**Background**

A firm rents training equipment to flying clubs, schools and trade events. It needs an indoor three-axis test stand that holds a racing quadcopter while a pilot flips, rolls and spins it under its own power. Each stand comes with a 210 mm racing quadcopter. Renters are often beginners and handle the units roughly. The maker is a small plate-cutting and machining shop. It has no welder and no budget for moulds or dies.

**Goals**

- Turn without end about all three axes, moved only by the craft's thrust.
- Carry a ready-to-fly craft of 0.53 kg with a 14.8 V supply.
- Take 33 N of thrust in any direction. The stand may be fixed to the bench for this.
- Stand free with thrust up to 20 N in any direction while spinning one turn a second about the upright axis.
- Accept craft of similar layout from 190 to 220 mm across the motors, without drilling them. Swapping craft of one size needs no tools.
- Let worn bearings be replaced without scrapping a structural piece.

**Constraints**

- Volume: 100 a year.
- Price: the stand should sell for about CA$1,000, with the craft priced separately.
- Mass: at most 12 kg with the craft, so that one person can carry it.
- Size: fixed structure within 750 x 300 mm and 950 mm high; moving parts within a 660 mm circle seen from above.
- Use: indoors, in dusty halls, on benches or floors. The bench fixing is M6 screws.
- The craft must be easy to isolate from its supply.

## Design

**What the thrust does to a free stand**

1. Two cases set the structure. The strength case is 33 N in any direction at the gimbal's centre. The stability case is 20 N with nothing screwed down.

2. The axes meet 375 mm above the bench. The worst thrust points sideways and somewhat upward. Its lever about a tipping edge 124 mm out is √(375² + 124²) = 395 mm, so 20 N gives 7.9 N m.

3. I count on only 9 kg for stability: 9 × 9.81 × 0.124 = 10.9 N m. The pieces' volumes add up to nearer 10.3 kg, and I hold that figure against the carrying limit. A steel base would steady the stand but add about 3.5 kg and break the 12 kg limit. The base is therefore 8 mm aluminium, with four lobes of radius 44 set 80 mm to each side. Thin rubber soles bear out to the lobes' rims.

**An open frame that a hand can reach into**

4. A closed hoop with a yaw bearing above and below would be stiffer. It would have to clear a 590 mm sweep, would cross the front where the pilot loads the craft, and would need two bearings in line across the whole frame. I choose a C-arm with one pivot at its tip. It is 10 mm plate, about 142 mm wide at mid height. The open side also leaves the bare propellers within reach. A mesh screen must enclose the whole sweep, top included, whenever the motors are armed; it will take the fixed structure past both the 750 and the 300 mm limit, so I ask the buyer whether it and the board that carries it may count as separate pieces, in size and in mass.

5. Side thrust strains the plate most near its tip, where it is 71 mm deep and milled to 9 mm. The twist there is 33 × 0.446 = 14.7 N m, or 14,700 / (0.31 × 71 × 9²) = 8 MPa. Flexibility is the price of the open frame, not strength.

6. With no welder, the foot is bolted. Two tenons place the C-arm in the base. Two 6 mm gussets clamp it with six M8 bolts, and four milled brackets hold it down. The brackets' base holes are slots, which take up the varying thickness of rolled plate.

**Three free axes and no cable across them**

7. The craft's own thrust must move all three axes, so they run free. A supply in the base would spare the craft its pack, but would need a slip ring on each axis, which the price rules out. The pack rides on the craft.

8. Yaw: two shielded 6000 bearings sit 35 mm apart, the lower one 419 mm above the centre. The upper carries 33 × 419 / 35 = 395 N and the lower 428 N. The 10 mm alloy steel shaft sees 32 × 13.8 N m / (π × 10³ mm³) = 141 MPa.

9. Roll: two shielded 608 bearings sit 19 mm apart, the nearer 209 mm from the centre. Thrust plus about 9 N of craft and cradle gives 42 × 209 / 19 = 462 N on the far bearing and 504 N on the near one; the fork's own weight adds about 3%. The 8 mm shaft sees about 175 MPa.

10. Each housing has one ear lying flat on a milled pad. A split clamp would be simpler to fit, but it would squeeze the bearing seats. Here the bolts close no gap. Two dowels, reamed through both pieces, set each joint, so no laser-cut edge is a datum.

11. Pitch: a self-aligning 126 bearing in each fork tip accepts the flex of fork and spindle. A lip and a keeper plate hold its outer ring. The bearing is an open one, and bare it would take in dust at both faces. Outside, a printed cap plugs the keeper's hole over the turning screw head. Inside, the lip is cut away so that the spindle can slide in; a printed gate follows it and fills the cut, held by one M3 screw. The gate stands 0.4 mm clear of the spindle's nose, with up to 1.2 mm at two small corners. A flex of 0.7° moves the nose there by only 6 × tan 0.7° = 0.07 mm.

12. The estimated 18 N of total thrust puts 9 N on each pair of motors. That gives 9 × 0.060 = 0.54 N m in pitch and 9 × 0.086 = 0.77 N m in roll. I expect bearing drag of a few mN m. In yaw with the craft level, only propeller reaction acts, about 2 × 0.05 = 0.1 N m. Yaw will be the slow axis.

**Balancing the one-sided swing arm**

13. The swing arm hangs to one side, so that the fork can roll fully. It is 12 mm plate, 30 mm wide with lightening holes, and left solid toward the top where side thrust twists it most. At the topmost hole, two legs of at least 8 × 12 mm share 33 × 0.337 = 11.1 N m: at most 5,560 / (0.23 × 12 × 8²) = 31 MPa. Unbalanced, it would lean on the stand and shake it in a spin.

14. A tail runs on past the yaw axis and carries two steel discs, 60 × 8 mm. They give 2 × 0.174 kg × 0.265 m = 0.092 kg m. They pass the C-arm with about 25 mm for fingers. A whole hand would need 100 mm, so here too the screen has to keep it out. The cost is more inertia in yaw.

**Putting the craft on the pitch axis**

15. A straight spindle under the pack would leave the craft's mass some 40 mm above the axis, an upsetting moment of 0.53 × 9.81 × 0.040 = 0.21 N m. I split the spindle and join its halves with a yoke, the hanger, that passes below the pack.

16. The fork is 12 mm aluminium tube in machined fittings, bonded and pinned. One bent tube would need bending tools and still need machined ends. The back bar has a 2 mm wall and the arms 1 mm. The 33 N case taken down along an upright spindle, with the 9 N of craft and cradle, may fall on one arm alone, which then sees 42 N × 166 mm / 88 mm³ = 79 MPa at the corner fitting.

17. The hanger carries a slotted cradle with four posts. A swivelling saddle on each post takes one arm of the craft under a hook-and-loop strap. Six 4 mm shims per post, moved above or below the cradle, set the height with the same screw.

**The craft**

18. The motors stand 120 × 172 mm apart, a 210 mm diagonal. Four-inch propellers leave 18 mm between them fore and aft; five-inch ones would overlap.

19. On the stand the craft does not crash, so 2 and 4 mm phenolic laminate replaces dearer carbon fibre. An arm at 4.5 N sees about 4.5 × 65 / 53 = 5.5 MPa.

20. The four-cell pack feeds a distribution board through an XT60 plug, which isolates all but the cell alarm on the balance lead. Each 20 A speed controller is to have its own fuse on that board; the fuses are not drawn yet. A strap holds the pack's leads under the tail, away from the propellers.

**Making 100 a year**

- Plates: laser-cut; the large ones are then drilled, with pads milled where the pivots are bolted on.
- Housings, brackets, hanger, and the fork's corners and tips: milled from bar.
- Shafts, spacers, the fork's tee, spindle ends and posts: turned. Shaft journals are ground.
- Fork and spindle: sawn drawn tube.
- Craft plates: routed. Camera and tail mounts, dust caps and gates: printed. Distribution board: made as a four-layer circuit board.
- Bought: bearings, circlips, fasteners, motors, propellers, the other electronics, pack and straps.

**Assembly and service**

1. Bond the soles; fit C-arm, gussets and brackets. Tighten the base screws after the cross bolts.
2. Load the housings, and fit the yaw shaft and its nut. Join the yaw housing to the C-arm, the roll housing to the swing arm, and the swing arm to the yaw shaft. Bolt each joint on setting pins, ream it and press in the dowels.
3. Bolt the discs to the swing arm's tail.
4. Press the roll shaft into the tee, bond and pin the fork outward from there, then fit the tip bearings.
5. Build the cradle, slide the spindle into the tips and fit two shoulder screws. Slide in the gates, screw them down and press in the dust caps.
6. Fit the fork, strap on the craft, and balance it by sliding the pack and moving shims. Fit the propellers, and only then plug in the pack.

For service, the dust caps are prised off and the gates unscrewed to let the spindle out, circlips and keepers release the bearings, and the housings and tips are reused.

**Check against the brief**

The screen and its board are not yet in the model that follows; it can't be released without both.

- Endless turning, moved by thrust: met but for the upright spindle, named below; no stops and no crossing cables, and at least 0.1 N m against a few mN m of drag.
- 0.53 kg and 14.8 V: met; the craft's 5.2 N is within the 9 N allowed above, and four cells give 4 × 3.7 = 14.8 V.
- 33 N: met in yield for the C-arm, swing arm, pivot shafts and fork arms on the stresses worked above, with the lobes screwed down through their 6.6 mm holes for M6: at most 79 MPa against about 240 for 6061-T6, and 175 against about 750 for 42CrMo4, if bought quenched and tempered. Fatigue is still to be worked out, at the yaw shaft's 0.3 mm shoulder radius, the roll shaft's seat in the tee and the fork arms' fittings; the other pieces and the joints are to be tested. Free standing it is not safe: 33 × 0.395 = 13.0 N m exceeds 10.9. I estimate that the craft shifts about 18 mm under this load; to be tested.
- 20 N free with one turn a second: 7.9 N m plus an estimated 0.8 N m of spin, against 10.9. Met by calculation, to be tested.
- 190 to 220 mm craft: met for this motor layout; the posts must move about 6 mm in and 3 mm out, and the slots allow 28 and 5. The slots do not line up with the arms of a true X frame. They would have to lie about 9 mm over; whether such craft count as similar is a question for the buyer. Same-size swaps need only the straps, provided that the screen opens without tools.
- Bearing replacement: met; housings and tips are reused.
- Mass: met for the stand with its craft, 9 to 10.3 kg. Missed if the screen and board are carried with it: 12 − 10.3 leaves 1.7 kg, and a 600 mm square of 12 mm plywood alone is about 2.6 kg. Their weight is to be worked out, and whether they may be carried separately awaits the buyer's answer.
- Size: missed if the screen and board count, since they pass the 750 and 300 mm limits; this awaits the buyer's answer. Met without them: fixed structure 645 × 248 × 858 mm, sweep about 590 mm.
- Dust: the yaw and roll bearings are shielded. The pitch bearings are open ones behind caps and gates. Fine dust can still pass the gap round the spindle's nose, so they need cleaning and oil. Bearing life in dust isn't shown; a dusty run must set the interval.
- Isolation: met for the motors and radio, by one plug; the small cell alarm stays live until its own plug is pulled.
- Price: not costed, and the screen and board add to it; a costing must precede release. The pack on the craft, cut plate, stock tube and catalogue bearings serve it.
- Volume: no piece needs a weld, mould or die of the shop's own; the hours for 100 a year are not worked out.
- Rough handling: not shown; knock and drop loads have to be set and worked out, first for the fork's 1 mm tubes.

Other weak spots: a push of about 13 N at the top tips the free stand. The lobes must therefore be screwed to a loose board that also carries the screen; its width is to be worked out for an onlooker's push and for 33 N of thrust. When the spindle stands upright, the pitch and yaw axes coincide and one freedom is lost. Only a fourth axis would cure that; the buyer has yet to say if it is wanted.

design.py (build123d, millimetres) builds the pieces and their assembly, and ends with product, the parts list, where each made piece names the folder of its shop programs. Its other words: bodies: what moves as one, the first standing still; joins: how the copies of a body hold; joints: a tree, each at 0 in the pose drawn; holds_by: the pair that keeps a setting, or hand, or load; cables: drawn only; order: each copy with the way it comes from, and how far; show: about six seconds of the product at work; in_place: wound, tied or threaded where it sits; yearly: how many are made in a year; spec: the ratings, loads, sizes and flows of such a product; drives: what moves each axis; tools: tool points with their payload; tolerances: datums, sizes and fits that matter, by piece. Part 1 of 3:

FILE: design.py
"""Three-axis gimbal test stand with a 210 mm racing quadcopter on its spindle."""

import math
from types import SimpleNamespace as Sizes

from build123d import *


CENTRE_Z = 375
YAW_POSE, ROLL_POSE, PITCH_POSE = 35.5, 46, -25

# ---- Screws: clearance hole, tap drill, pitch
CLEAR = {2: 2.4, 3: 3.4, 4: 4.5, 5: 5.5, 6: 6.6, 8: 8.4}
CORE = {3: 2.5, 4: 3.3, 5: 4.2, 6: 5}
PITCH = {2: 0.4, 3: 0.5, 4: 0.7, 5: 0.8, 6: 1, 8: 1.25, 10: 1.5}
WASHER_T = 1.6
LEAD_IN = 0.5  # chamfer of bores, ears and shaft ends

# ---- Base. Outlines run anticlockwise round circles (x, y, r); a negative r is hollow, 0 a corner.
FOOT_D, FOOT_H, FOOT_HOLE_D = 88, 2, 7  # a thin sole under the whole of each lobe: it bears out to the rim, and screws draw up hard on it
BASE_T = 8
DECK = FOOT_H + BASE_T
LOBE_X, LOBE_Y, LOBE_R = (-35, 448), 80, 44  # against tipping
RING_R, RING_HOLES, RING_HOLE_D = 30, 8, CLEAR[6]
BASE_NOSE, BASE_NOTCH = (82, 0, 200), (466, 0, -25)
BASE_SIDE = [(-105, -45, 9), (-104, -80, -22), (LOBE_X[0], -LOBE_Y, LOBE_R), (100, -184, -125), (245, -347, -290), (LOBE_X[1], -LOBE_Y, LOBE_R)]
HANDLE_X, HANDLE_W, HANDLE_L, HANDLE_R = -91, 20, 96, 7
TENON_X, TENON_L, TENON_H, TENON_PLAY = (85, 385), 30, 7, 0.6

# ---- C-arm and gussets
PLATE_T, GUSSET_T = 10, 6
C_INSIDE, C_OUTSIDE = (-15, 438, -400), (77, 408, 450)
C_CROWN = (63, 471, -316)  # the inner curve tightens toward the tip
C_TIP_Z, C_TIP_TOP, C_TIP_R = 785, 856, 12
C_WINDOWS, C_WINDOW_R = [(198, 46, 76, 44), (308, 92, 80, 100), (398, 92, 36, 130)], 12  # x, z, length, height; between the gussets
TOE_X, TOE_R = -32, 24
HEEL_X, HEEL_Z, HEEL_R = 429, 107, 60
BOLT_X, BOLT_Z, BOLT_COLUMN, BOLT_ROW = 143, 39, 110, 72
GUSSET_BOLTS = [(BOLT_X + c * BOLT_COLUMN, BOLT_Z + r * BOLT_ROW) for c in range(3) for r in range(c + 1)]
HEAD_TOWARD = (1, 2, 4)  # the bolts whose heads lie on the -y side
GUSSET_TOP_Z, GUSSET_TOP_R = 175, 62

# ---- Foot brackets
FLANGE_L, FLANGE_H, FLANGE_T, FLANGE_R = 56, 27, 8, 12
FLANGE_BOLT_PITCH, FLANGE_BOLT_Z = 34, 17
TONGUE_L, TONGUE_W, TONGUE_H, TONGUE_BLEND = 50, 14, 9, 4.5
COVE_R, COVE_DEPTH = 9, 2.5  # up the flange, between its bolts
TONGUE_SCREWS = (20, 41)
TONGUE_SLIDE = 1  # slots under the screws' heads take up the thickness of the plates as rolled
BRACKETS = [(22, PLATE_T / 2), (315, PLATE_T / 2 + GUSSET_T)]  # x, and the face that it lies on

# ---- Yaw and roll pivots: ISO 15 bearings 6000 and 608 with metal shields, DIN 472 circlips
YAW = Sizes(bore=10, outside=26, width=8, ring=15.1, spacer=27, sleeve_d=14, lip=2, lip_d=22.5, length=48, barrel_d=36,
            clip=(1.2, 4.7, 2.8, 5.3), groove_d=27.2, groove_w=1.3, ear_t=12, root=20, reach=56, screw=5, rows=(30, 47), pitch=24,
            pad=9, dowel=(4, 20), dowels=(26, 50))
ROLL = Sizes(bore=8, outside=22, width=7, ring=12.5, spacer=12, sleeve_d=12, lip=1.5, lip_d=19, length=31, barrel_d=28,
             clip=(1, 4.2, 2.5, 5.1), groove_d=23, groove_w=1.1, ear_t=8, root=16, reach=43, screw=4, rows=(24, 36), pitch=16,
             pad=10, dowel=(3, 18), dowels=(21, 39))
EAR_BLEND, SPACER_PLAY = 10, 0.1  # each housing's one ear lies flat on a milled pad, so that its bolts leave the bearing seats round
PAD_RUNOUT, EDGE_GAP = 2, 0.5  # the pads reach past the ears; two dowels set each joint, and the plates' cut edges stand clear
DOWEL_STOCK = 0.03  # left in the dowel holes, which are finished through both pieces at assembly
JOURNAL_PLAY = 0.01  # ground g6, so that the shafts slide in by hand
YAW_TOP = 835
ROLL_FACE = 202  # from the centre to the roll housing's mouth
ROLL_BACK = ROLL_FACE + ROLL.length
RELIEF_W, RELIEF_IN, SHOULDER_R = 2.5, 2, 0.3  # thread relief, how far it runs in under the bearing, and the bearings' least corner
YAW_HEAD_D, YAW_COLLAR, YAW_NECK_R, YAW_THREAD_L, YAW_RELIEF_D = 25, 5, 2, 12.5, 7.8
ROLL_HEAD_D, ROLL_HEAD_H, ROLL_HEAD_AF, ROLL_THREAD_L, ROLL_RELIEF_D, ROLL_PRESS = 13, 4, 10, 11, 6.2, 0.03

# ---- Swing arm, about the gimbal's centre
SWING_RISE, SWING_R, SWING_W, SWING_T = 126, 246, 30, 12
SWING_TOP = SWING_RISE + SWING_R + SWING_W / 2
SWING_HOLE_D, SWING_HOLES, SWING_HOLE_STEP, SWING_HOLE_FIRST = 14, 15, 4.5, 134
SWING_CROWN = (-27, 133, -204)  # the arm widens to 50 and is left solid toward the top, where side thrust twists it most
SWING_END = 14  # the top is flat so far to each side of the yaw axis, for the shaft's shoulder
SWING_FOOT = [(-210, 55, -10), (-ROLL_FACE - 5, 39, 5), (-ROLL_FACE, ROLL.root, 0), (-232, ROLL.root + 8, 8)]
SWING_NECK, SWING_EYE_R = (50, 237, -100), 12  # the arm runs on past the yaw axis as a tail, with an eye at its end
WEIGHT_AT, WEIGHT_D, WEIGHT_T, WEIGHT_BOLT = (265, 260), 60, 8, 8  # a steel disc on each side of the eye balances all that yaws
TANG_PAD = 50  # its width
TANG_L, TANG_SCREW, TANG_SCREWS = 40, 6, (14.5, 25.5)  # size, and places below the arm's top edge
TANG_DOWEL, TANG_DOWELS = (4, 16), (5, 35)  # ISO 2338 m6 in H7 holes
YAW_SEAT = YAW_TOP - YAW.lip - 2 * YAW.width - YAW.spacer - CENTRE_Z - SWING_TOP  # from the arm's top edge to the lower bearing
YAW_RELIEF = YAW_SEAT + 2 * YAW.width + YAW.spacer - RELIEF_IN

# ---- Fork
TUBE_D, TUBE_CHAMFER = 12, 0.3
ARM_WALL, BAR_WALL, SPINDLE_WALL = 1, 2, 2
SOCKET_D = TUBE_D + 0.1  # bond line
FORK_BACK, FORK_HALF = 190, 212
FITTING, FITTING_R = 15, 4
PIN_D, PIN_L, BAR_PIN, ARM_PIN = 3, 14, 17, 11  # spring pins, from the tubes' ends
TEE_L, TEE_D, TEE_AF, TEE_BELLY, TEE_TAPER, TEE_CORE = 80, 22, 16, 16, 8, 20
CORNER_BAR, CORNER_ARM, CORNER_FLOOR, CORNER_BLEND = 41, 24, 9, 4.5
BAR_L = FORK_HALF - CORNER_FLOOR - TEE_CORE / 2
TIP_BACK, TIP_FLOOR, TIP_STEP = 35, 16, 14
TIP_EYE_R, TIP_NOSE, TIP_NOSE_H, TIP_NOSE_R, TIP_BLEND, TIP_SCREW_X = 12.5, 28, 10, 3, 6, 22
TIP_BLEND_X = (-13, 15.5)
ARM_L = FORK_BACK - TIP_FLOOR
PITCH_BEARING = Sizes(bore=6, outside=19, width=6, ring=10.3)  # ISO 15 self-aligning bearing 126: it allows 2.5 degrees, and spindle and fork flex by 0.7
TIP_LIP, TIP_RELIEF_D, TIP_RELIEF = 3, 16.5, 0.7  # lip and keeper touch the outer ring only
TIP_SLOT, TIP_THROAT, TIP_RAMP = 10.8, 3, 1.5  # the spindle slides in along the nose, and lies in the lip's slot until its screws go in
TIP_T = TIP_LIP + PITCH_BEARING.width
KEEPER_T, KEEPER_PLAY = 3, 0.3
GATE_PLAY, GATE_SCREW_X = 0.3, 15  # the gate fills the lip's cut once the spindle is in
DUST_CAP_D, DUST_CAP_H, DUST_CAP_BORE, DUST_CAP_ROOF, DUST_CAP_SKIRT = 19, 4, 12, 1.5, 2  # clear of the shoulder screw's head
DUST_CAP_PRESS = 0.05  # by which the skirt is larger than the keeper's hole
TIP_FACE = FORK_HALF - FITTING / 2
ROLL_COLLAR = ROLL_BACK - ROLL.lip - 2 * ROLL.width - ROLL.spacer - FORK_BACK - TEE_AF / 2
ROLL_RELIEF = TEE_AF + ROLL_COLLAR + 2 * ROLL.width + ROLL.spacer - RELIEF_IN

# ---- Spindle and cradle
END_D, END_L, END_AF, END_FLAT_L, END_SOCKET, END_BOLT = 16, 29, 15, 14, 13, 6.5
END_NOSE_D, END_NOSE_L, END_PLAY = 10, 3.5, 0.5  # the noses stand clear of the inner rings, and the screws' heads locate the spindle
SHOULDER_L, SHOULDER_THREAD, SHOULDER_THREAD_L = 12, 5, 9.5  # ISO 7379 shoulder screw 6 x 12
END_PILOT = SHOULDER_L - PITCH_BEARING.width - END_PLAY
END_Y = TIP_FACE + TIP_LIP - END_PLAY - END_L
HANGER_T, HANGER_IN, HANGER_HEAD, HANGER_TOP, HANGER_CHIN, HANGER_R = 16, 32, 15, 14, 9, 2
HANGER_DROP, HANGER_LEG, HANGER_BLEND, HANGER_HEEL_R = 36, 10, 4.5, 6  # a yoke that joins the spindle's halves under the craft and its pack
HANGER_SOCKET, HANGER_LIP_D, SLIT, HANGER_PINCH, HANGER_SCREW_Y = 13, 8, 1, (40.5, 10), 20
HANGER_BORE = TUBE_D + 0.03  # H7: the jaws grip with the slit still open
SPINDLE_Y = HANGER_IN + HANGER_HEAD - HANGER_SOCKET
SPINDLE_L = END_Y + END_SOCKET - SPINDLE_Y
CRADLE_T, CRADLE_END_R = 3, 15
CRADLE_SLOT, CRADLE_SLOT_ANGLE, CRADLE_PLAY = (-28, 5), 45, 0.4
POST_D, POST_SCREW, POST_IN = 12, 4, 21
SHIM_T, SHIMS_OVER, SHIMS_UNDER = 4, 5, 1  # moved from one side of the cradle to the other, they set the craft 4 higher to 20 lower
SADDLE_T, SADDLE_R, SADDLE_W, SADDLE_NECK, SADDLE_HORN, SADDLE_STRAP = 4, 7, 33, 27, 4, -16  # it swivels on its post to lie along any arm
COUNTERSINK_D, COUNTERSUNK_HEAD = 9.2, 8.96  # ISO 10642 M4
STRAP_W, NARROW_STRAP_W, STRAP_T = 20, 10, 1
CRAFT_Z = 4  # brings the centre of mass of all that pitches onto the spindle's axis

# ---- Craft, about the middle of its motors, whose thrust passes through the gimbal's centre; +x is the tail
MOTOR_X, MOTOR_Y, SWEEP = 60, 86, 19
LIMB_Z, LIMB_T, LIMB_L, LIMB_W, LIMB_END_R, LIMB_ROOT_R = 5, 4, 87, 20, 15, 4
LIMB_BLEND = (-24, 30)  # where the motor pad runs into the arm: x, radius
LIMB_BOLTS = [(-73, 6), (-73, -6), (-82, 0)]
MOTOR_TURN, MOTOR_OPENING = 45, 7
MOTOR_SPOT_D, MOTOR_SPOT_H = 6.2, 1  # under the motor screws, which then take 3 of thread and stop short of the coils
MAIN_Z, MAIN_T, STANDOFF_D, STANDOFF_L, TOP_T = LIMB_Z + LIMB_T, 2, 6, 25, 2
FLOOR_Z = MAIN_Z + MAIN_T
TOP_Z = FLOOR_Z + STANDOFF_L
ROOF_Z = TOP_Z + TOP_T
MAIN_SIDE = [(-66, -12, 8), (-46, -18, 7), (46, -18, 7), (74, -19, 5)]
TOP_SIDE = [(-48, -14, 9), (67, -19, 4)]
MAIN_WINDOWS = [(0, 18, 18), (56, 14, 16)]  # x, length, width
TOP_WINDOWS = [(-25, 14, 16), (28, 12, 12)]  # cable ways
WINDOW_R = 3
NOSE_POST, TAIL_POST = (-51, 16), (66, 19)
BELLY_T, BELLY_W, BELLY_TAIL = 2, 24, 81  # clamps the arms against the main plate; its tail carries the pack's leads
BELLY_SIDE = [(-42, -15, 6), (-31, -19, 5), (-17, -18, -6), (17, -18, -6), (31, -19, 5), (42, -15, 6), (54, -16, -4), (BELLY_TAIL - 3, 3 - BELLY_W / 2, 3)]
BELLY_Z = LIMB_Z - BELLY_T
PAD_L, PAD_W, PAD_T = 52, 23, 3  # keeps the pack off the screws' heads
PACK_X, PACK_L, PACK_W, PACK_H, PACK_R = -12, 74, 35, 31, 3  # slid under its strap to balance the pitch axis; packs up to 36 thick clear the cradle
PACK_Z = BELLY_Z - PAD_T - PACK_H
SADDLE_Z = CRAFT_Z + LIMB_Z - SADDLE_T
POST_L = SADDLE_Z + HANGER_DROP - SHIMS_OVER * SHIM_T
POST_X, POST_Y = MOTOR_X - POST_IN * math.sin(math.radians(SWEEP)), MOTOR_Y - POST_IN * math.cos(math.radians(SWEEP))
CRADLE_SIDE = [(-62, 0, -40), (-POST_X, -POST_Y, CRADLE_END_R), (0, -87, -40), (POST_X, -POST_Y, CRADLE_END_R)]  # and the same, turned half round
SLEEVE_D, SLEEVE_BORE, MOUNT_WALL = 9.4, 6.4, 2.5
CAMERA_X, CAMERA_Z, CAMERA_W, CAMERA_L, CAMERA_TILT, LENS_D, LENS_L = -62, 24, 19, 13, 15, 12, 9
CAMERA_FLOOR, CHEEK_FRONT = 1.5, -69
TAIL_X, TAIL_T = 74, 5
AERIAL_Y, AERIAL_Z, AERIAL_HOLE = 8, 31, 1.6
PLUG_Y, PLUG_W, PLUG_H, PLUG_PINS = -8, 15.6, 8.2, 7.2  # XT60
SOCKET_L, PLUG_L, PLUG_IN, CUP_L = 16, 8.5, 7, 4
CONTACT_D, CONTACT_SLEEVE_D, CONTACT_GRIP = 3.5, 4.4, 0.03

# ---- Motor 2204, propeller 4 x 4 x 3
BELL_D, MOTOR_H, MOTOR_BASE_D, MOTOR_BASE_T, MOTOR_SCALLOP_R = 27.9, 16, 25.6, 3, 4.5
BELL_LID, BELL_WINDOW, BELL_WINDOW_R, MAGNETS, MAGNET_T, AIR_GAP = 1.5, 5, 8.5, 14, 1.5, 0.25
STATOR_D, STATOR_H, STATOR_BORE, STATOR_Z, COIL_H, STATOR_SLOTS, SLOT_DEPTH, SLOT_W = 22, 4, 9, 8, 8.5, 12, 5, 1
MOTOR_BEARING, MOTOR_SEATS = Sizes(bore=3, outside=7, width=3), (1, 9.5)  # ISO 15 bearing 683
STUD_D, STUD_L, SEAT_D = 5, 13, 11
MOTOR_HOLES = [(8, 0), (-8, 0), (0, 9.5), (0, -9.5)]  # M3 on 16 and 19
HUB_D, HUB_H, BLADES, BLADE_PITCH = 14, 7, 3, 102
BLADE_ROWS = [(4, 7.5, 2.2), (12, 11, 1.7), (20, 14, 1.4), (30, 15.5, 1.2), (40, 15, 1), (47, 12, 0.9), (51, 6, 0.7)]  # radius, chord, thickness
BLADE_STEEPEST = 30
SPINNER_D, SPINNER_H, SPINNER_THREAD = 10, 14, 7.5

# ---- Electronics
PACK_VOLTS, RATED_AMPS = 14.8, 12  # four cells, and each motor's current
BOARD_L, BOARD_W, BOARD_T, BOARD_R, BOARD_HOLE, STACK = 42, 39, 1.6, 3, 3.2, 30.5
LOW_SPACER, HIGH_SPACER = 3, 10
BOARD_Z = FLOOR_Z + LOW_SPACER
CONTROLLER_Z, CONTROLLER_W = BOARD_Z + BOARD_T + HIGH_SPACER, 36
PACK_PADS = [(17, -4.5), (17, 4.5)]  # plus, minus
DRIVE_PADS = [(8, 16), (2.7, 16)]  # plus, minus, mirrored to each arm
VIDEO_PADS, LOGIC_PADS = [(-18.5, -6), (-18.5, -3)], [(-18.5, 6), (-18.5, 3)]
PACK_HOLE, DRIVE_HOLE = 3.75, 1.75  # for 12 and 18 AWG wire
ESC_X, ESC_L, ESC_W, ESC_H, TIE_X, TIE_W, TIE_T = -42.5, 25, 12, 5, -51, 2.5, 1
VIDEO_X, VIDEO_L, VIDEO_W, VIDEO_H, CAN_L, CAN_W, CAN_H = -2, 24, 22, 4, 16, 14, 2
RADIO_X, RADIO_L, RADIO_W, RADIO_H, TAPE_L, TAPE_T = 27, 26, 30, 10, 28, 0.5
ALARM_X, ALARM_L, ALARM_W, ALARM_H, DISPLAY_L, DISPLAY_W, DISPLAY_H = 55, 25, 31, 10, 15, 26, 1.5
BALANCE_L, BALANCE_W, BALANCE_H, BALANCE_PINS, BALANCE_PITCH, BALANCE_POST = 28, 15, 6, 5, 2.5, 0.64  # JST-XH
EXTENSION_X, EXTENSION_Y, EXTENSION_L, TAP_L, TAP_W, TAP_H, TAP_IN = 68, 4, 12, 8, 13.4, 4.2, 5.5  # JST-XH socket under the tail, and the pack's plug in it
EXTENSION_Z = BELLY_Z - BALANCE_H / 2
LEAD_D, LEAD_Y, LEAD_STRAP_X = 3.6, (-9.4, -5.6), EXTENSION_X + EXTENSION_L / 2  # the pack's power leads, beside that socket
LEAD_SLEEVE = 4  # they leave their plug straight, in shrink sleeves

UP = (Align.CENTER, Align.CENTER, Align.MIN)
DOWN = (Align.CENTER, Align.CENTER, Align.MAX)
SIDES = (1, -1)
QUARTERS = [(-1, 1), (1, 1), (1, -1), (-1, -1)]  # front right, rear right, rear left, front left


def outline(circles):
    """The face inside a belt that is laid anticlockwise round circles (x, y, r)."""
    ways = []
    for (x0, y0, r0), (x1, y1, r1) in zip(circles, circles[1:] + circles[:1]):
        ways.append(math.atan2(y1 - y0, x1 - x0) + math.asin((r0 - r1) / math.hypot(x1 - x0, y1 - y0)))

    def touch(circle, way):
        return circle[0] + circle[2] * math.sin(way), circle[1] - circle[2] * math.cos(way)

    with BuildSketch() as sketch:
        with BuildLine():
            for k, circle in enumerate(circles):
                come, go = ways[k - 1], ways[k]
                if circle[2]:
                    turn = (go - come) % math.copysign(math.tau, circle[2])
                    ThreePointArc(touch(circle, come), touch(circle, come + turn / 2), touch(circle, go))
                Line(touch(circle, go), touch(circles[(k + 1) % len(circles)], go))
        make_face()
    return sketch.sketch


def flipped(circles):
    """The other side of an outline that is symmetric about the x axis."""
    return [(x, -y, r) for x, y, r in reversed(circles)]


def section(points):
    """Half the section of a turned piece, from (diameter, z) points."""
    with BuildSketch(Plane.XZ) as sketch:
        Polygon(*[(d / 2, z) for d, z in points], align=None)
    return sketch.sketch


def rims(part, d, *heights):
    """The round edges of one diameter at the given heights."""
    return [e for e in part.edges().filter_by(GeomType.CIRCLE) if abs(2 * e.radius - d) < 1e-3 and any(abs(e.arc_center.Z - z) < 1e-3 for z in heights)]


def frame(origin, z_dir, x_dir=None):
    return Location(Plane(origin, x_dir=x_dir, z_dir=z_dir))


def square(side):
    return [(sx * side / 2, sy * side / 2) for sx, sy in QUARTERS]


# ---- Hole patterns that two pieces share
LOBES = [(x, s * LOBE_Y) for x in LOBE_X for s in SIDES]
LOBE_HOLES = [(0, 0), *[(RING_R * math.cos(k * math.tau / RING_HOLES), RING_R * math.sin(k * math.tau / RING_HOLES)) for k in range(RING_HOLES)]]
BASE_HOLES = [(x + u, y + v) for x, y in LOBES for u, v in LOBE_HOLES]
BASE_SCREWS = [(x, s * (face + y)) for x, face in BRACKETS for s in SIDES for y in TONGUE_SCREWS]
FLANGE_BOLTS = [(x + s * FLANGE_BOLT_PITCH / 2, DECK + FLANGE_BOLT_Z) for x, _ in BRACKETS for s in SIDES]
YAW_BOLTS = [(x, YAW_TOP - YAW.length / 2 + s * YAW.pitch / 2) for x in YAW.rows for s in SIDES]
ROLL_BOLTS = [(-ROLL_BACK + ROLL.length / 2 + s * ROLL.pitch / 2, z) for z in ROLL.rows for s in SIDES]
TANG_BOLTS = [(0, SWING_TOP - z) for z in TANG_SCREWS]
YAW_PINS = [(x, YAW_TOP - YAW.length / 2) for x in YAW.dowels]
ROLL_PINS = [(-ROLL_BACK + ROLL.length / 2, z) for z in ROLL.dowels]
TANG_PINS = [(0, SWING_TOP - z) for z in TANG_DOWELS]
SWING_WINDOWS = [(SWING_R * math.cos(a), SWING_RISE + SWING_R * math.sin(a)) for a in (math.radians(SWING_HOLE_FIRST + k * SWING_HOLE_STEP) for k in range(SWING_HOLES))]
HANGER_SCREWS = [(0, s * HANGER_SCREW_Y) for s in SIDES]
POSTS = [(sx * POST_X, sy * POST_Y) for sx, sy in QUARTERS]
LIMBS = [Pos(sx * MOTOR_X, sy * MOTOR_Y, LIMB_Z) * Rot(0, 0, sy * (90 - sx * SWEEP)) for sx, sy in QUARTERS]
ROOT_HOLES = [sorted((tuple((limb * Pos(x, y)).position)[:2] for x, y in LIMB_BOLTS), key=lambda p: abs(p[0])) for limb in LIMBS]
ROOT_BOLTS = [p for holes in ROOT_HOLES for p in holes[1:]]
ROOT_POSTS = [holes[0] for holes in ROOT_HOLES]
END_POSTS = [(x, s * y) for x, y in (NOSE_POST, TAIL_POST) for s in SIDES]
MOTOR_SCREWS = [tuple((Rot(0, 0, MOTOR_TURN) * Pos(x, y)).position)[:2] for x, y in MOTOR_HOLES]


# ================================================================ Stand
def make_base():
    with BuildPart() as base:
        extrude(outline([BASE_NOSE, *BASE_SIDE, BASE_NOTCH, *flipped(BASE_SIDE)]), BASE_T)
        with BuildSketch():
            with Locations((HANDLE_X, 0)):
                RectangleRounded(HANDLE_W, HANDLE_L, HANDLE_R)
            with Locations(*[(x, 0) for x in TENON_X]):
                Rectangle(TENON_L + TENON_PLAY, PLATE_T + TENON_PLAY)
            with Locations(*BASE_HOLES):
                Circle(RING_HOLE_D / 2)  # clear M6, to screw the stand down
            with Locations(*BASE_SCREWS):
                Circle(6 / 2)  # M6
        extrude(amount=BASE_T, mode=Mode.SUBTRACT)
    return base.part


def make_foot():
    with BuildPart() as foot:
        with BuildSketch():
            Circle(FOOT_D / 2)
            with Locations(*LOBE_HOLES):
                Circle(FOOT_HOLE_D / 2, mode=Mode.SUBTRACT)
        extrude(amount=FOOT_H)
    return foot.part


def pad_room(x0, y0, x1, y1, thickness, pad):
    """What is milled off both faces of a plate to leave a pad."""
    with BuildPart() as room:
        with Locations(*[((x0 + x1) / 2, (y0 + y1) / 2, z) for z in (0, (thickness + pad) / 2)]):
            Box(x1 - x0, y1 - y0, (thickness - pad) / 2, align=UP)
    return room.part


C_PAD = (0, C_TIP_Z - PAD_RUNOUT, YAW.reach + PAD_RUNOUT, C_TIP_TOP + C_TIP_R)


def c_arm_plan():
    edge = [(TOE_X, DECK, 0), (HEEL_X, DECK, 0), (HEEL_X + HEEL_R, HEEL_Z, -HEEL_R), C_OUTSIDE,
            (YAW.root + C_TIP_R, C_TIP_TOP - C_TIP_R, C_TIP_R), (YAW.root, C_TIP_Z, 0), C_CROWN, C_INSIDE,
            (TOE_X + TOE_R, C_INSIDE[1] + C_INSIDE[2] - TOE_R, TOE_R)]
    with BuildSketch() as tenons:
        with Locations(*[(x, DECK - TENON_H / 2) for x in TENON_X]):
            Rectangle(TENON_L, TENON_H)
        chamfer(tenons.vertices().group_by(Axis.Y)[0], 2 * LEAD_IN)
    with BuildSketch() as plan:
        add([outline(edge), tenons.sketch])
        for x, z, length, height in C_WINDOWS:
            with Locations((x, z)):
                RectangleRounded(length, height, C_WINDOW_R, mode=Mode.SUBTRACT)
    return plan.sketch


def make_c_arm():
    with BuildPart() as arm:
        extrude(c_arm_plan(), PLATE_T)
        add(pad_room(*C_PAD, PLATE_T, YAW.pad), mode=Mode.SUBTRACT)
        with BuildSketch():
            for d, holes in ((CLEAR[8], GUSSET_BOLTS), (CLEAR[6], FLANGE_BOLTS), (CLEAR[YAW.screw], YAW_BOLTS), (YAW.dowel[0], YAW_PINS)):
                with Locations(*holes):
                    Circle(d / 2)
        extrude(amount=PLATE_T, mode=Mode.SUBTRACT)
    return arm.part


def make_gusset():
    edge = [(BOLT_X, BOLT_Z, BOLT_Z - DECK), (HEEL_X, DECK, 0), (HEEL_X - GUSSET_TOP_R, GUSSET_TOP_Z, GUSSET_TOP_R), C_INSIDE]
    with BuildPart() as gusset:
        extrude(outline(edge), GUSSET_T)
        with BuildSketch():
            for size, holes in ((8, GUSSET_BOLTS), (6, FLANGE_BOLTS[2:])):
                with Locations(*holes):
                    Circle(CLEAR[size] / 2)
        extrude(amount=GUSSET_T, mode=Mode.SUBTRACT)
    return gusset.part


def bracket_plan():
    side = [(TONGUE_W / 2 + TONGUE_BLEND, -FLANGE_T - TONGUE_BLEND, -TONGUE_BLEND), (FLANGE_L / 2, -FLANGE_T, 0), (FLANGE_L / 2, 0, 0)]
    return outline([(0, TONGUE_W / 2 - TONGUE_L, TONGUE_W / 2), *side, *[(-x, y, r) for x, y, r in reversed(side)]])


def tongue_slots():
    with BuildSketch() as slots:
        with Locations(*[(0, -y) for y in TONGUE_SCREWS]):
            SlotCenterToCenter(TONGUE_SLIDE, CLEAR[6], rotation=90)
    return slots.sketch


def make_foot_bracket():
    with BuildPart() as bracket:
        extrude(bracket_plan(), FLANGE_H)
        with Locations((0, -FLANGE_T - TONGUE_L / 2, TONGUE_H)):
            Box(FLANGE_L, TONGUE_L, FLANGE_H, align=UP, mode=Mode.SUBTRACT)
        with Locations((0, COVE_DEPTH - COVE_R - FLANGE_T, TONGUE_H)):
            Cylinder(COVE_R, FLANGE_H, align=UP, mode=Mode.SUBTRACT)
        with BuildSketch(Plane.XZ):
            with Locations((0, FLANGE_H / 2)):
                RectangleRounded(FLANGE_L, FLANGE_H, FLANGE_R)
            with Locations(*[(s * FLANGE_BOLT_PITCH / 2, FLANGE_BOLT_Z) for s in SIDES]):
                Circle(CLEAR[6] / 2, mode=Mode.SUBTRACT)
        extrude(amount=TONGUE_L, mode=Mode.INTERSECT)
        extrude(tongue_slots(), TONGUE_H, mode=Mode.SUBTRACT)
    return bracket.part


# ================================================================ Yaw and roll pivots
def ear_face(pivot):
    return pivot.pad / 2 + pivot.ear_t


def housing_plan(pivot):
    half = ear_face(pivot)
    blend_x = math.sqrt((pivot.barrel_d / 2 + EAR_BLEND) ** 2 - (half + EAR_BLEND) ** 2) + 0.5
    ear = [(blend_x, -half - EAR_BLEND, -EAR_BLEND), (pivot.reach - 2, 2 - half, 2), (pivot.reach, -pivot.pad / 2, 0)]
    return outline([(0, 0, pivot.barrel_d / 2), *ear])


def housing_bolts(pivot):
    return [(x, pivot.length / 2 + s * pivot.pitch / 2) for x in pivot.rows for s in SIDES]


def groove_z(pivot):
    return pivot.lip + 2 * pivot.width + pivot.spacer


def housing(pivot):
    """A barrel for two bearings between a lip and a circlip, with an ear that is bolted to one face of a plate."""
    seat, shoulder, clear = -pivot.pad / 2, pivot.root - EDGE_GAP, pivot.barrel_d / 2
    with BuildPart() as body:
        extrude(housing_plan(pivot), pivot.length)
        Cylinder(pivot.lip_d / 2, pivot.length, align=UP, mode=Mode.SUBTRACT)
        with Locations((0, 0, pivot.lip)):
            Cylinder(pivot.outside / 2, pivot.length, align=UP, mode=Mode.SUBTRACT)
        with Locations((0, 0, groove_z(pivot))):
            Cylinder(pivot.groove_d / 2, pivot.groove_w, align=UP, mode=Mode.SUBTRACT)
        chamfer(rims(body, pivot.outside, pivot.length), LEAD_IN)
        rebate = [(shoulder, seat, 0), (pivot.reach - LEAD_IN, seat, 0), (pivot.reach, seat - LEAD_IN, 0), (pivot.reach, clear, 0), (shoulder, clear, 0)]
        extrude(outline(rebate), pivot.length, mode=Mode.SUBTRACT)
        with BuildSketch(Plane.XZ):
            with Locations(*housing_bolts(pivot)):
                Circle(CLEAR[pivot.screw] / 2)
            with Locations(*[(x, pivot.length / 2) for x in pivot.dowels]):
                Circle(pivot.dowel[0] / 2)
        extrude(amount=pivot.barrel_d, both=True, mode=Mode.SUBTRACT)
    return body.part


def make_yaw_housing():
    return housing(YAW)


def make_roll_housing():
    return housing(ROLL)


def sleeve(outside, bore, length, edge=0.2):
    with BuildPart() as ring:
        Cylinder(outside / 2, length, align=UP)
        Cylinder(bore / 2, length, align=UP, mode=Mode.SUBTRACT)
        if edge:
            chamfer(ring.edges().filter_by(GeomType.CIRCLE), edge)
    return ring.part


YAW_OUTER = (YAW.outside - SPACER_PLAY, YAW.lip_d, YAW.spacer)
YAW_INNER = (YAW.sleeve_d, YAW.bore + SPACER_PLAY, YAW.spacer)
ROLL_OUTER = (ROLL.outside - SPACER_PLAY, ROLL.lip_d, ROLL.spacer)
ROLL_INNER = (ROLL.sleeve_d, ROLL.bore + SPACER_PLAY, ROLL.spacer)
ROLL_DISTANCE = (ROLL.sleeve_d, ROLL.bore + SPACER_PLAY, ROLL_COLLAR)


def make_yaw_outer_spacer():
    return sleeve(*YAW_OUTER)


def make_yaw_inner_spacer():
    return sleeve(*YAW_INNER)


def make_roll_outer_spacer():
    return sleeve(*ROLL_OUTER)


def make_roll_inner_spacer():
    return sleeve(*ROLL_INNER)


def make_roll_collar():
    return sleeve(*ROLL_DISTANCE)


def threaded_end(d, relief_d, start, length):
    """From a journal through its relief to the tip of the thread."""
    thread, tip = start + RELIEF_W, start + RELIEF_W + length
    return [(d - JOURNAL_PLAY, start), (relief_d, start), (relief_d, thread), (d, thread), (d, tip - 1), (d - 2, tip), (0, tip)]


def make_yaw_shaft():
    journal = YAW.bore - JOURNAL_PLAY
    with BuildPart() as shaft:
        revolve(section([(0, -TANG_L), (YAW_HEAD_D, -TANG_L), (YAW_HEAD_D, YAW_COLLAR - 1), (YAW_HEAD_D - 2, YAW_COLLAR), (YAW.sleeve_d, YAW_COLLAR),
                         (YAW.sleeve_d, YAW_SEAT), (journal, YAW_SEAT), *threaded_end(YAW.bore, YAW_RELIEF_D, YAW_RELIEF, YAW_THREAD_L)]))
        fillet(rims(shaft, YAW.sleeve_d, YAW_COLLAR), YAW_NECK_R)
        fillet(rims(shaft, journal, YAW_SEAT), SHOULDER_R)
        with Locations((0, ROLL.pad / 2 - YAW_HEAD_D / 2, EDGE_GAP)):
            Box(2 * YAW_HEAD_D, YAW_HEAD_D, TANG_L + EDGE_GAP, align=DOWN, mode=Mode.SUBTRACT)  # leaves the tang
        with Locations(*[frame((0, 0, -z), (0, 1, 0)) for z in TANG_SCREWS]):
            Cylinder(TANG_SCREW / 2, YAW_HEAD_D, align=UP, mode=Mode.SUBTRACT)  # tapped
        with Locations(*[frame((0, 0, -z), (0, 1, 0)) for z in TANG_DOWELS]):
            Cylinder(TANG_DOWEL[0] / 2, YAW_HEAD_D, align=UP, mode=Mode.SUBTRACT)
    return shaft.part


def make_roll_shaft():
    seat = ROLL.bore + ROLL_PRESS
    with BuildPart() as shaft:
        revolve(section([(0, -ROLL_HEAD_H), (ROLL_HEAD_D, -ROLL_HEAD_H), (ROLL_HEAD_D, 0), (seat, 0), (seat, TEE_AF - 1), (ROLL.bore - JOURNAL_PLAY, TEE_AF),
                         *threaded_end(ROLL.bore, ROLL_RELIEF_D, ROLL_RELIEF, ROLL_THREAD_L)]))
        fillet(rims(shaft, seat, 0), SHOULDER_R)
        with Locations(*[(0, s * (ROLL_HEAD_AF + ROLL_HEAD_D) / 2, 0) for s in SIDES]):
            Box(ROLL_HEAD_D, ROLL_HEAD_D, ROLL_HEAD_H, align=DOWN, mode=Mode.SUBTRACT)  # spanner flats
    return shaft.part


SWING_PADS = [(-SWING_END, SWING_RISE, TANG_PAD - SWING_END, SWING_TOP + PAD_RUNOUT), (-SWING_R - SWING_W, 0, 0, ROLL.reach + PAD_RUNOUT)]  # for the tang and the roll housing


def swing_plan():
    return outline([(*WEIGHT_AT, SWING_EYE_R), (SWING_END, SWING_TOP, 0), (-SWING_END, SWING_TOP, 0), (0, SWING_RISE, SWING_R + SWING_W / 2), *reversed(SWING_FOOT),
                    (0, SWING_RISE, SWING_W / 2 - SWING_R), SWING_CROWN, SWING_NECK])


def make_swing_arm():
    with BuildPart() as arm:
        extrude(swing_plan(), SWING_T)
        for pad in SWING_PADS:
            add(pad_room(*pad, SWING_T, ROLL.pad), mode=Mode.SUBTRACT)
        with BuildSketch():
            for d, holes in ((SWING_HOLE_D, SWING_WINDOWS), (CLEAR[TANG_SCREW], TANG_BOLTS), (TANG_DOWEL[0], TANG_PINS), (CLEAR[ROLL.screw], ROLL_BOLTS), (ROLL.dowel[0], ROLL_PINS),
                             (CLEAR[WEIGHT_BOLT], [WEIGHT_AT])):
                with Locations(*holes):
                    Circle(d / 2)
        extrude(amount=SWING_T, mode=Mode.SUBTRACT)
    return arm.part


def make_counterweight():
    return sleeve(WEIGHT_D, CLEAR[WEIGHT_BOLT], WEIGHT_T, 0)


# ================================================================ Fork
BAR_TUBE = (BAR_L, BAR_WALL, PIN_D, (BAR_PIN, BAR_L - BAR_PIN))
ARM_TUBE = (ARM_L, ARM_WALL, PIN_D, (ARM_PIN, ARM_L - ARM_PIN))
SPINDLE_TUBE = (SPINDLE_L, SPINDLE_WALL, CLEAR[3], (SPINDLE_L - END_BOLT,))


def tube(length, wall, hole_d, holes):
    with BuildPart() as bar:
        Cylinder(TUBE_D / 2, length, align=UP)
        chamfer(bar.edges().filter_by(GeomType.CIRCLE), TUBE_CHAMFER)
        Cylinder(TUBE_D / 2 - wall, length, align=UP, mode=Mode.SUBTRACT)
        with Locations(*[(0, 0, z) for z in holes]):
            Cylinder(hole_d / 2, 2 * TUBE_D, rotation=(0, 90, 0), mode=Mode.SUBTRACT)
    return bar.part


def make_back_bar():
    return tube(*BAR_TUBE)


def make_fork_arm():
    return tube(*ARM_TUBE)


def make_spindle():
    return tube(*SPINDLE_TUBE)


def socket(depth, d=SOCKET_D):
    """The room of a flat-bottomed bore with its lead-in; the mouth is at z = 0."""
    with BuildPart() as room:
        revolve(section([(0, 0), (d + 2 * LEAD_IN, 0), (d, -LEAD_IN), (d, -depth), (0, -depth)]))
    return room.part


def make_tee():
    half = [(FITTING - 2 * TUBE_CHAMFER, TEE_L / 2), (FITTING, TEE_L / 2 - TUBE_CHAMFER), (FITTING, TEE_BELLY / 2 + TEE_TAPER), (TEE_D, TEE_BELLY / 2)]
    with BuildPart() as tee:
        revolve(section([(0, TEE_L / 2), *half, *[(d, -z) for d, z in reversed(half)], (0, -TEE_L / 2)]))
        Box(2 * TEE_D, TEE_AF, TEE_L, mode=Mode.INTERSECT)
        with Locations(*[frame((0, 0, s * TEE_L / 2), (0, 0, s)) for s in SIDES]):
            add(socket((TEE_L - TEE_CORE) / 2), mode=Mode.SUBTRACT)
        with Locations(*[frame((0, s * TEE_AF / 2, 0), (0, s, 0)) for s in SIDES]):
            add(socket(TEE_AF / 2, ROLL.bore), mode=Mode.SUBTRACT)
        with Locations(*[(0, 0, s * (TEE_CORE / 2 + BAR_PIN)) for s in SIDES]):
            Cylinder(PIN_D / 2, TEE_D, rotation=(0, 90, 0), mode=Mode.SUBTRACT)
    return tee.part


CORNER_PINS = [(0, -CORNER_FLOOR - BAR_PIN), (ARM_PIN, 0)]


def corner_plan():
    half = FITTING / 2
    return outline([(0, 0, half), (-half, -CORNER_BAR, 0), (half, -CORNER_BAR, 0), (half + CORNER_BLEND, -half - CORNER_BLEND, -CORNER_BLEND),
                    (CORNER_ARM, -half, 0), (CORNER_ARM, half, 0)])


def make_corner():
    with BuildPart() as corner:
        extrude(corner_plan(), FITTING / 2, both=True)
        flanks = [e for e in corner.edges() if abs(e.center().Z) > 1 and e.center().X < CORNER_ARM - 1 and e.center().Y > 1 - CORNER_BAR]
        fillet(flanks, FITTING_R)
        with Locations(frame((0, -CORNER_BAR, 0), (0, -1, 0))):
            add(socket(CORNER_BAR - CORNER_FLOOR), mode=Mode.SUBTRACT)
        with Locations(frame((CORNER_ARM, 0, 0), (1, 0, 0))):
            add(socket(CORNER_ARM), mode=Mode.SUBTRACT)
        with Locations(*CORNER_PINS):
            Cylinder(PIN_D / 2, FITTING, mode=Mode.SUBTRACT)
    return corner.part


def tip_plan():
    side = [(-TIP_BACK, -FITTING / 2, 0), (TIP_BLEND_X[0], -FITTING / 2 - TIP_BLEND, -TIP_BLEND), (0, 0, TIP_EYE_R),
            (TIP_BLEND_X[1], -TIP_NOSE_H / 2 - TIP_BLEND, -TIP_BLEND), (TIP_NOSE - TIP_NOSE_R, TIP_NOSE_R - TIP_NOSE_H / 2, TIP_NOSE_R)]
    return outline(side + flipped(side))


def tip_mouth(play=0):
    """One side of the cut in the lip, through which the spindle slides in."""
    throat, flare = TIP_THROAT + play, TIP_EYE_R - TIP_SLOT / 2
    return [(throat, -TIP_SLOT / 2, 0), (throat + flare, -TIP_EYE_R, 0), (TIP_NOSE + play, -TIP_EYE_R, 0)]


def make_tip():
    mouth = tip_mouth()
    with BuildPart() as tip:
        extrude(tip_plan(), FITTING)
        with Locations((-TIP_STEP, 0, TIP_T)):
            Box(2 * TIP_NOSE, 3 * TIP_EYE_R, FITTING, align=(Align.MIN, Align.CENTER, Align.MIN), mode=Mode.SUBTRACT)
        with Locations((0, 0, TIP_T)):
            add(socket(PITCH_BEARING.width, PITCH_BEARING.outside), mode=Mode.SUBTRACT)
            Cylinder(TIP_RELIEF_D / 2, PITCH_BEARING.width + TIP_RELIEF, align=DOWN, mode=Mode.SUBTRACT)
        extrude(outline([(0, 0, TIP_SLOT / 2), *mouth, *flipped(mouth)]), TIP_LIP, mode=Mode.SUBTRACT)
        with BuildSketch(Plane.XZ):
            Polygon((TIP_NOSE - TIP_RAMP, TIP_LIP), (TIP_NOSE, TIP_LIP), (TIP_NOSE, TIP_LIP + TIP_RAMP), align=None)
        extrude(amount=TIP_NOSE_H, both=True, mode=Mode.SUBTRACT)
        with Locations(frame((-TIP_BACK, 0, FITTING / 2), (-1, 0, 0))):
            add(socket(TIP_BACK - TIP_FLOOR), mode=Mode.SUBTRACT)
        with Locations((TIP_SCREW_X, 0), (GATE_SCREW_X, 0)):
            Cylinder(3 / 2, TIP_T, align=UP, mode=Mode.SUBTRACT)  # M3
        with Locations((-TIP_FLOOR - ARM_PIN, 0, FITTING / 2)):
            Cylinder(PIN_D / 2, FITTING, rotation=(90, 0, 0), mode=Mode.SUBTRACT)
    return tip.part


def make_bearing_keeper():
    with BuildPart() as keeper:
        with BuildSketch():
            add(tip_plan())
            with Locations((KEEPER_PLAY - TIP_STEP, 0)):
                Rectangle(TIP_BACK, 2 * TIP_EYE_R, align=(Align.MAX, Align.CENTER), mode=Mode.SUBTRACT)  # the tip's step keeps it from turning
            Circle(TIP_RELIEF_D / 2, mode=Mode.SUBTRACT)
            with Locations((TIP_SCREW_X, 0)):
                Circle(CLEAR[3] / 2, mode=Mode.SUBTRACT)
        extrude(amount=KEEPER_T)
    return keeper.part


def make_dust_gate():
    """The piece that the tip's lip lacks, with room for the spindle's nose."""
    side = tip_mouth(GATE_PLAY)
    with BuildPart() as gate:
        extrude(tip_plan(), TIP_LIP)
        extrude(outline(side + flipped(side)), TIP_LIP, mode=Mode.INTERSECT)
        Cylinder(TIP_SLOT / 2, TIP_LIP, align=UP, mode=Mode.SUBTRACT)
        with Locations((0, 0, TIP_LIP)):
            Cylinder(TIP_RELIEF_D / 2, TIP_RELIEF, align=DOWN, mode=Mode.SUBTRACT)
        with Locations((GATE_SCREW_X, 0)):
            Cylinder(CLEAR[3] / 2, TIP_LIP, align=UP, mode=Mode.SUBTRACT)
    return gate.part


def make_dust_cap():
    """A cup that plugs the keeper's hole."""
    d, roof = TIP_RELIEF_D + DUST_CAP_PRESS, DUST_CAP_H - DUST_CAP_ROOF
    with BuildPart() as cup:
        revolve(section([(0, DUST_CAP_H), (DUST_CAP_D, DUST_CAP_H), (DUST_CAP_D, 0), (d, 0), (d, LEAD_IN - DUST_CAP_SKIRT), (d - 2 * LEAD_IN, -DUST_CAP_SKIRT),
                         (DUST_CAP_BORE, -DUST_CAP_SKIRT), (DUST_CAP_BORE, roof), (0, roof)]))
    return cup.part


# ================================================================ Spindle and cradle
def make_spindle_end():
    face, pilot, floor = END_L - END_NOSE_L, PITCH_BEARING.bore, END_L - END_PILOT
    with BuildPart() as end:
        revolve(section([(SHOULDER_THREAD, 0), (END_D, 0), (END_D, face - 1), (END_D - 2, face), (END_NOSE_D, face), (END_NOSE_D, END_L),
                         (pilot, END_L), (pilot, floor), (SHOULDER_THREAD, floor)]))  # M5 through
        chamfer(rims(end, END_NOSE_D, END_L) + rims(end, pilot, END_L), LEAD_IN)
        with Locations(frame((0, 0, 0), (0, 0, -1))):
            add(socket(END_SOCKET), mode=Mode.SUBTRACT)
        with Locations(*[(s * (END_AF + END_D) / 2, 0, 0) for s in SIDES]):
            Box(END_D, END_D, END_FLAT_L, align=UP, mode=Mode.SUBTRACT)
        with Locations((0, 0, END_SOCKET - END_BOLT)):
            Cylinder(CLEAR[3] / 2, END_D, rotation=(0, 90, 0), mode=Mode.SUBTRACT)
    return end.part


HANGER_SEAT, HANGER_OUT = -HANGER_DROP - CRADLE_T, HANGER_IN + HANGER_HEAD


def hanger_plan():
    leg, r, blend, heel = HANGER_IN + HANGER_LEG, HANGER_R, HANGER_BLEND, HANGER_HEEL_R
    side = [(leg - heel, HANGER_SEAT - HANGER_LEG + heel, heel), (leg + blend, -HANGER_CHIN - 2 * blend, -blend), (HANGER_OUT - r, r - HANGER_CHIN, r),
            (HANGER_OUT - r, HANGER_TOP - r, r), (HANGER_IN + r, HANGER_TOP - r, r), (HANGER_IN - blend, HANGER_SEAT + blend, -blend)]
    return outline(side + [(-x, y, radius) for x, y, radius in reversed(side)])


def make_hanger():
    with BuildPart() as hanger:
        extrude(hanger_plan(), HANGER_T / 2, both=True)
        with Locations(*[frame((s * HANGER_OUT, 0, 0), (s, 0, 0)) for s in SIDES]):
            add(socket(HANGER_SOCKET, HANGER_BORE), mode=Mode.SUBTRACT)  # the spindle's halves stop on the floors, which centres the cradle
            Cylinder(HANGER_LIP_D / 2, HANGER_HEAD, align=DOWN, mode=Mode.SUBTRACT)
        Box(2 * HANGER_OUT, HANGER_TOP, SLIT, align=(Align.CENTER, Align.MIN, Align.CENTER), mode=Mode.SUBTRACT)
        with Locations(*[(s * HANGER_PINCH[0], HANGER_PINCH[1]) for s in SIDES]):
            Cylinder(CLEAR[3] / 2, HANGER_T, align=UP, mode=Mode.SUBTRACT)
            Cylinder(3 / 2, HANGER_T, align=DOWN, mode=Mode.SUBTRACT)  # M3
        with Locations(*[frame((s * HANGER_SCREW_Y, HANGER_SEAT, 0), (0, 1, 0)) for s in SIDES]):
            Cylinder(4 / 2, HANGER_LEG, align=DOWN, mode=Mode.SUBTRACT)  # M4
    return hanger.part


def make_cradle():
    with BuildPart() as cradle:
        extrude(outline(CRADLE_SIDE + [(-x, -y, r) for x, y, r in CRADLE_SIDE]), CRADLE_T)
        with BuildSketch():
            with Locations(*[Rot(0, 0, turn) * Pos(0, HANGER_IN - HANGER_BLEND - CRADLE_PLAY) for turn in (0, 180)]):
                RectangleRounded(HANGER_T + CRADLE_PLAY, HANGER_IN, 1, align=(Align.CENTER, Align.MIN))  # notches that straddle the hanger's legs
            with Locations(*HANGER_SCREWS):
                Circle(CLEAR[4] / 2)
            with Locations(*square(STACK)):
                Circle(CLEAR[3] / 2)  # 30.5 pattern, for a craft that stands on its own M3 standoffs
            with Locations(*[Pos(*post) * Rot(0, 0, sy * (90 - sx * CRADLE_SLOT_ANGLE)) * Pos(sum(CRADLE_SLOT) / 2, 0) for post, (sx, sy) in zip(POSTS, QUARTERS)]):
                SlotCenterToCenter(CRADLE_SLOT[1] - CRADLE_SLOT[0], CLEAR[POST_SCREW])
        extrude(amount=CRADLE_T, mode=Mode.SUBTRACT)
        fillet([e for e in cradle.edges().filter_by(Axis.Z) if abs(e.center().X) < HANGER_T and abs(e.center().Y) > HANGER_IN], HANGER_R)  # the notches' mouths
    return cradle.part


def make_post():
    with BuildPart() as post:
        Cylinder(POST_D / 2, POST_L, align=UP)
        chamfer(post.edges().filter_by(GeomType.CIRCLE), LEAD_IN)
        Cylinder(POST_SCREW / 2, POST_L, align=UP, mode=Mode.SUBTRACT)  # tapped through
    return post.part


def make_shim():
    return sleeve(POST_D, CLEAR[POST_SCREW], SHIM_T, 0)


def saddle_plan():
    r, notch = SADDLE_HORN / 2, NARROW_STRAP_W + 1
    side = [(SADDLE_STRAP + s * (notch / 2 + r), r - SADDLE_W / 2, r) for s in (-1, 1)]
    with BuildSketch() as plan:
        add(outline([*side, (0, 0, SADDLE_R), *flipped(side)]))
        with Locations(*[(SADDLE_STRAP, s * (SADDLE_NECK + SADDLE_W) / 2) for s in SIDES]):
            Rectangle(notch, SADDLE_W, mode=Mode.SUBTRACT)  # the strap lies between the horns
    return plan.sketch


def make_saddle():
    with BuildPart() as saddle:
        extrude(saddle_plan(), SADDLE_T)
        with Locations((0, 0, SADDLE_T)):
            CounterSinkHole(CLEAR[POST_SCREW] / 2, COUNTERSINK_D / 2, counter_sink_angle=90)
    return saddle.part


def make_grip_pad():
    with BuildPart() as pad:
        with BuildSketch():
            RectangleRounded(PAD_L, PAD_W, WINDOW_R)
        extrude(amount=PAD_T)
    return pad.part


def make_craft_arm():
    x, r = LIMB_BLEND
    side = [(LIMB_ROOT_R - LIMB_L, LIMB_ROOT_R - LIMB_W / 2, LIMB_ROOT_R), (x, -LIMB_W / 2 - r, -r)]
    with BuildPart() as arm:
        extrude(outline([*side, (0, 0, LIMB_END_R), *flipped(side)]), LIMB_T)
        with Locations((0, 0, LIMB_T)):
            Hole(MOTOR_OPENING / 2)
            with Locations(*MOTOR_SCREWS, *LIMB_BOLTS):
                Hole(BOARD_HOLE / 2)
        with Locations(*MOTOR_SCREWS):
            Cylinder(MOTOR_SPOT_D / 2, MOTOR_SPOT_H, align=UP, mode=Mode.SUBTRACT)
    return arm.part


MAIN_HOLES = [*ROOT_BOLTS, *ROOT_POSTS, *END_POSTS, *square(STACK)]

TOP_HOLES = [*ROOT_POSTS, *END_POSTS]
BELLY_HOLES = [*ROOT_BOLTS, *ROOT_POSTS]


def frame_plate(side, thickness, holes, windows):
    with BuildPart() as plate:
        extrude(outline(side + flipped(side)), thickness)
        with BuildSketch():
            with Locations(*holes):
                Circle(BOARD_HOLE / 2)
            for x, length, width in windows:
                with Locations((x, 0)):
                    RectangleRounded(length, width, WINDOW_R)
        extrude(amount=thickness, mode=Mode.SUBTRACT)
    return plate.part


def make_main_plate():
    return frame_plate(MAIN_SIDE, MAIN_T, MAIN_HOLES, MAIN_WINDOWS)


def make_top_plate():
    return frame_plate(TOP_SIDE, TOP_T, TOP_HOLES, TOP_WINDOWS)


def make_belly_plate():
    return frame_plate(BELLY_SIDE, BELLY_T, BELLY_HOLES, [])


def make_camera_mount():
    x, y = NOSE_POST
    with BuildPart() as mount:
        with BuildSketch():
            with Locations(*[((CHEEK_FRONT + x) / 2, s * (CAMERA_W + MOUNT_WALL) / 2) for s in SIDES]):
                Rectangle(x - CHEEK_FRONT, MOUNT_WALL)
            with Locations(*[(x, s * y) for s in SIDES]):
                Circle(SLEEVE_D / 2)
                Circle(SLEEVE_BORE / 2, mode=Mode.SUBTRACT)
        extrude(amount=STANDOFF_L)
        with Locations(((CHEEK_FRONT + x) / 2, 0)):
            Box(x - CHEEK_FRONT, CAMERA_W, CAMERA_FLOOR, align=UP)
        with Locations((CAMERA_X, 0, CAMERA_Z - FLOOR_Z)):
            Cylinder(CLEAR[2] / 2, 2 * CAMERA_W, rotation=(90, 0, 0), mode=Mode.SUBTRACT)
    return mount.part


def make_tail_mount():
    x, y = TAIL_POST
    with BuildPart() as mount:
        with BuildSketch():
            with Locations((TAIL_X + TAIL_T / 2, 0)):
                RectangleRounded(TAIL_T, 2 * y + 2 * MOUNT_WALL, 1.5)
            with Locations(*[((x + TAIL_X + TAIL_T / 2) / 2, s * y) for s in SIDES]):
                Rectangle(TAIL_X + TAIL_T / 2 - x, 2 * MOUNT_WALL)
            with Locations(*[(x, s * y) for s in SIDES]):
                Circle(SLEEVE_D / 2)
                Circle(SLEEVE_BORE / 2, mode=Mode.SUBTRACT)
        extrude(amount=STANDOFF_L)
        with Locations((TAIL_X + TAIL_T / 2, PLUG_Y)):
            Box(TAIL_T, PLUG_W + 0.3, PLUG_H + 0.3, align=UP, mode=Mode.SUBTRACT)  # XT60 socket
        with Locations((TAIL_X + TAIL_T / 2, AERIAL_Y, AERIAL_Z - FLOOR_Z)):
            Cylinder(AERIAL_HOLE / 2, TAIL_T, rotation=(0, 90, 0), mode=Mode.SUBTRACT)
    return mount.part


def make_distribution_board():
    with BuildPart() as board:
        with BuildSketch():
            RectangleRounded(BOARD_L, BOARD_W, BOARD_R)
            with Locations(*square(STACK)):
                Circle(BOARD_HOLE / 2, mode=Mode.SUBTRACT)
            with Locations(*PACK_PADS):
                Circle(PACK_HOLE / 2, mode=Mode.SUBTRACT)
            with Locations(*[(sx * x, sy * y) for x, y in DRIVE_PADS for sx, sy in QUARTERS]):
                Circle(DRIVE_HOLE / 2, mode=Mode.SUBTRACT)
        extrude(amount=BOARD_T)
    return board.part


# ================================================================ Standard parts
CAP_HEAD = {2: (3.8, 1.5), 3: (5.5, 2.5), 4: (7, 3), 5: (8.5, 4), 6: (10, 5), 8: (13, 6)}  # head, key
LOCK_NUT = {3: (5.5, 2.4, 4), 4: (7, 3.2, 5), 5: (8, 4.7, 6.2), 6: (10, 5.2, 7), 8: (13, 6.8, 9.2), 10: (16, 8.4, 11.4)}  # flats, hexagon, height


def screw(size, length, head, key, depth):
    """A socket screw from the (diameter, z) points of its head."""
    with BuildPart() as bolt:
        revolve(section([(0, -length), (0.8 * size, -length), (size, 0.1 * size - length), *head, (0, head[-1][1])]))
        with BuildSketch(Plane.XY.offset(head[-1][1])):
            RegularPolygon(key / 2, 6, major_radius=False)
        extrude(amount=-depth, mode=Mode.SUBTRACT)
    return bolt.part


def make_cap_screw(size, length):
    d, key = CAP_HEAD[size]
    return screw(size, length, [(size, 0), (d, 0), (d, 0.9 * size), (0.9 * d, size)], key, 0.55 * size)


def make_button_screw(size, length):
    dome = [(1, 0), (1.9, 0), (1.9, 0.083), (1.73, 0.23), (1.33, 0.43), (0.87, 0.55)]  # as shares of the size
    return screw(size, length, [(size * d, size * z) for d, z in dome], size / 2 + 0.5, size / 3)


def make_countersunk_screw(length):
    return screw(4, length, [(4, 2 - COUNTERSUNK_HEAD / 2), (COUNTERSUNK_HEAD, 0)], 2.5, 1.7)


def make_shoulder_screw():
    d, top = PITCH_BEARING.bore, SHOULDER_L
    neck = [(SHOULDER_THREAD, -2.4), (3.86, -2.4), (3.86, 0)]
    return screw(SHOULDER_THREAD, SHOULDER_THREAD_L, [*neck, (d - 0.36, 0), (d, 0.18), (d, top - 2), (d - 0.36, top - 2), (d - 0.36, top), (10, top), (10, top + 4.1), (9.2, top + 4.5)], 3, 2.4)


def make_dowel(d, length):
    with BuildPart() as pin:
        Cylinder(d / 2, length, align=UP)
        chamfer(pin.edges().filter_by(GeomType.CIRCLE), d / 10)
    return pin.part


def make_lock_nut(size):
    flats, hexagon, height = LOCK_NUT[size]
    edge, corners = 0.1 * flats, 1.2 * flats
    with BuildPart() as nut:
        revolve(section([(size, 0), (flats, 0), (corners, edge), (corners, hexagon - edge), (0.94 * flats, hexagon), (0.94 * flats, height - edge), (0.8 * flats, height), (size, height)]))
        with BuildSketch():
            RegularPolygon(flats / 2, 6, major_radius=False)
        extrude(amount=height, mode=Mode.INTERSECT)
    return nut.part


def make_washer(size):
    return sleeve(2 * size, size + 0.4, WASHER_T, 0)


def make_inner_ring(bearing):
    with BuildPart() as ring:
        add(sleeve(bearing.ring, bearing.bore, bearing.width, 0))
        chamfer(rims(ring, bearing.bore, 0, bearing.width), 0.3)
    return ring.part


def make_outer_ring(bearing):
    inside, shield, w = bearing.ring + 0.2, 0.85 * bearing.outside, bearing.width
    with BuildPart() as ring:
        revolve(section([(inside, 0.3), (shield, 0.3), (shield, 0), (bearing.outside, 0), (bearing.outside, w), (shield, w), (shield, w - 0.3), (inside, w - 0.3)]))
    return ring.part


def make_circlip(pivot):
    thickness, lug, back, gap = pivot.clip
    outer = pivot.groove_d / 2
    reach, across = outer - lug + 2, gap / 2 + 2
    turn = math.asin(across / reach)
    with BuildPart() as ring:
        with BuildSketch():
            Circle(outer + back)
            with Locations((0, -0.2 * back)):
                Circle(outer - 0.8 * back, mode=Mode.SUBTRACT)
            with Locations(Rot(0, 0, math.degrees(turn)) * Pos(-gap / 4, -outer)):
                Rectangle(4 + gap / 2, 2 * lug)
            mirror(about=Plane.YZ)
            Circle(outer, mode=Mode.INTERSECT)
            Rectangle(gap, 2 * outer, align=(Align.CENTER, Align.MAX), mode=Mode.SUBTRACT)
            with Locations(*[(s * across, -reach * math.cos(turn)) for s in SIDES]):
                Circle(1, mode=Mode.SUBTRACT)  # for the pliers
        extrude(amount=thickness)
    return ring.part
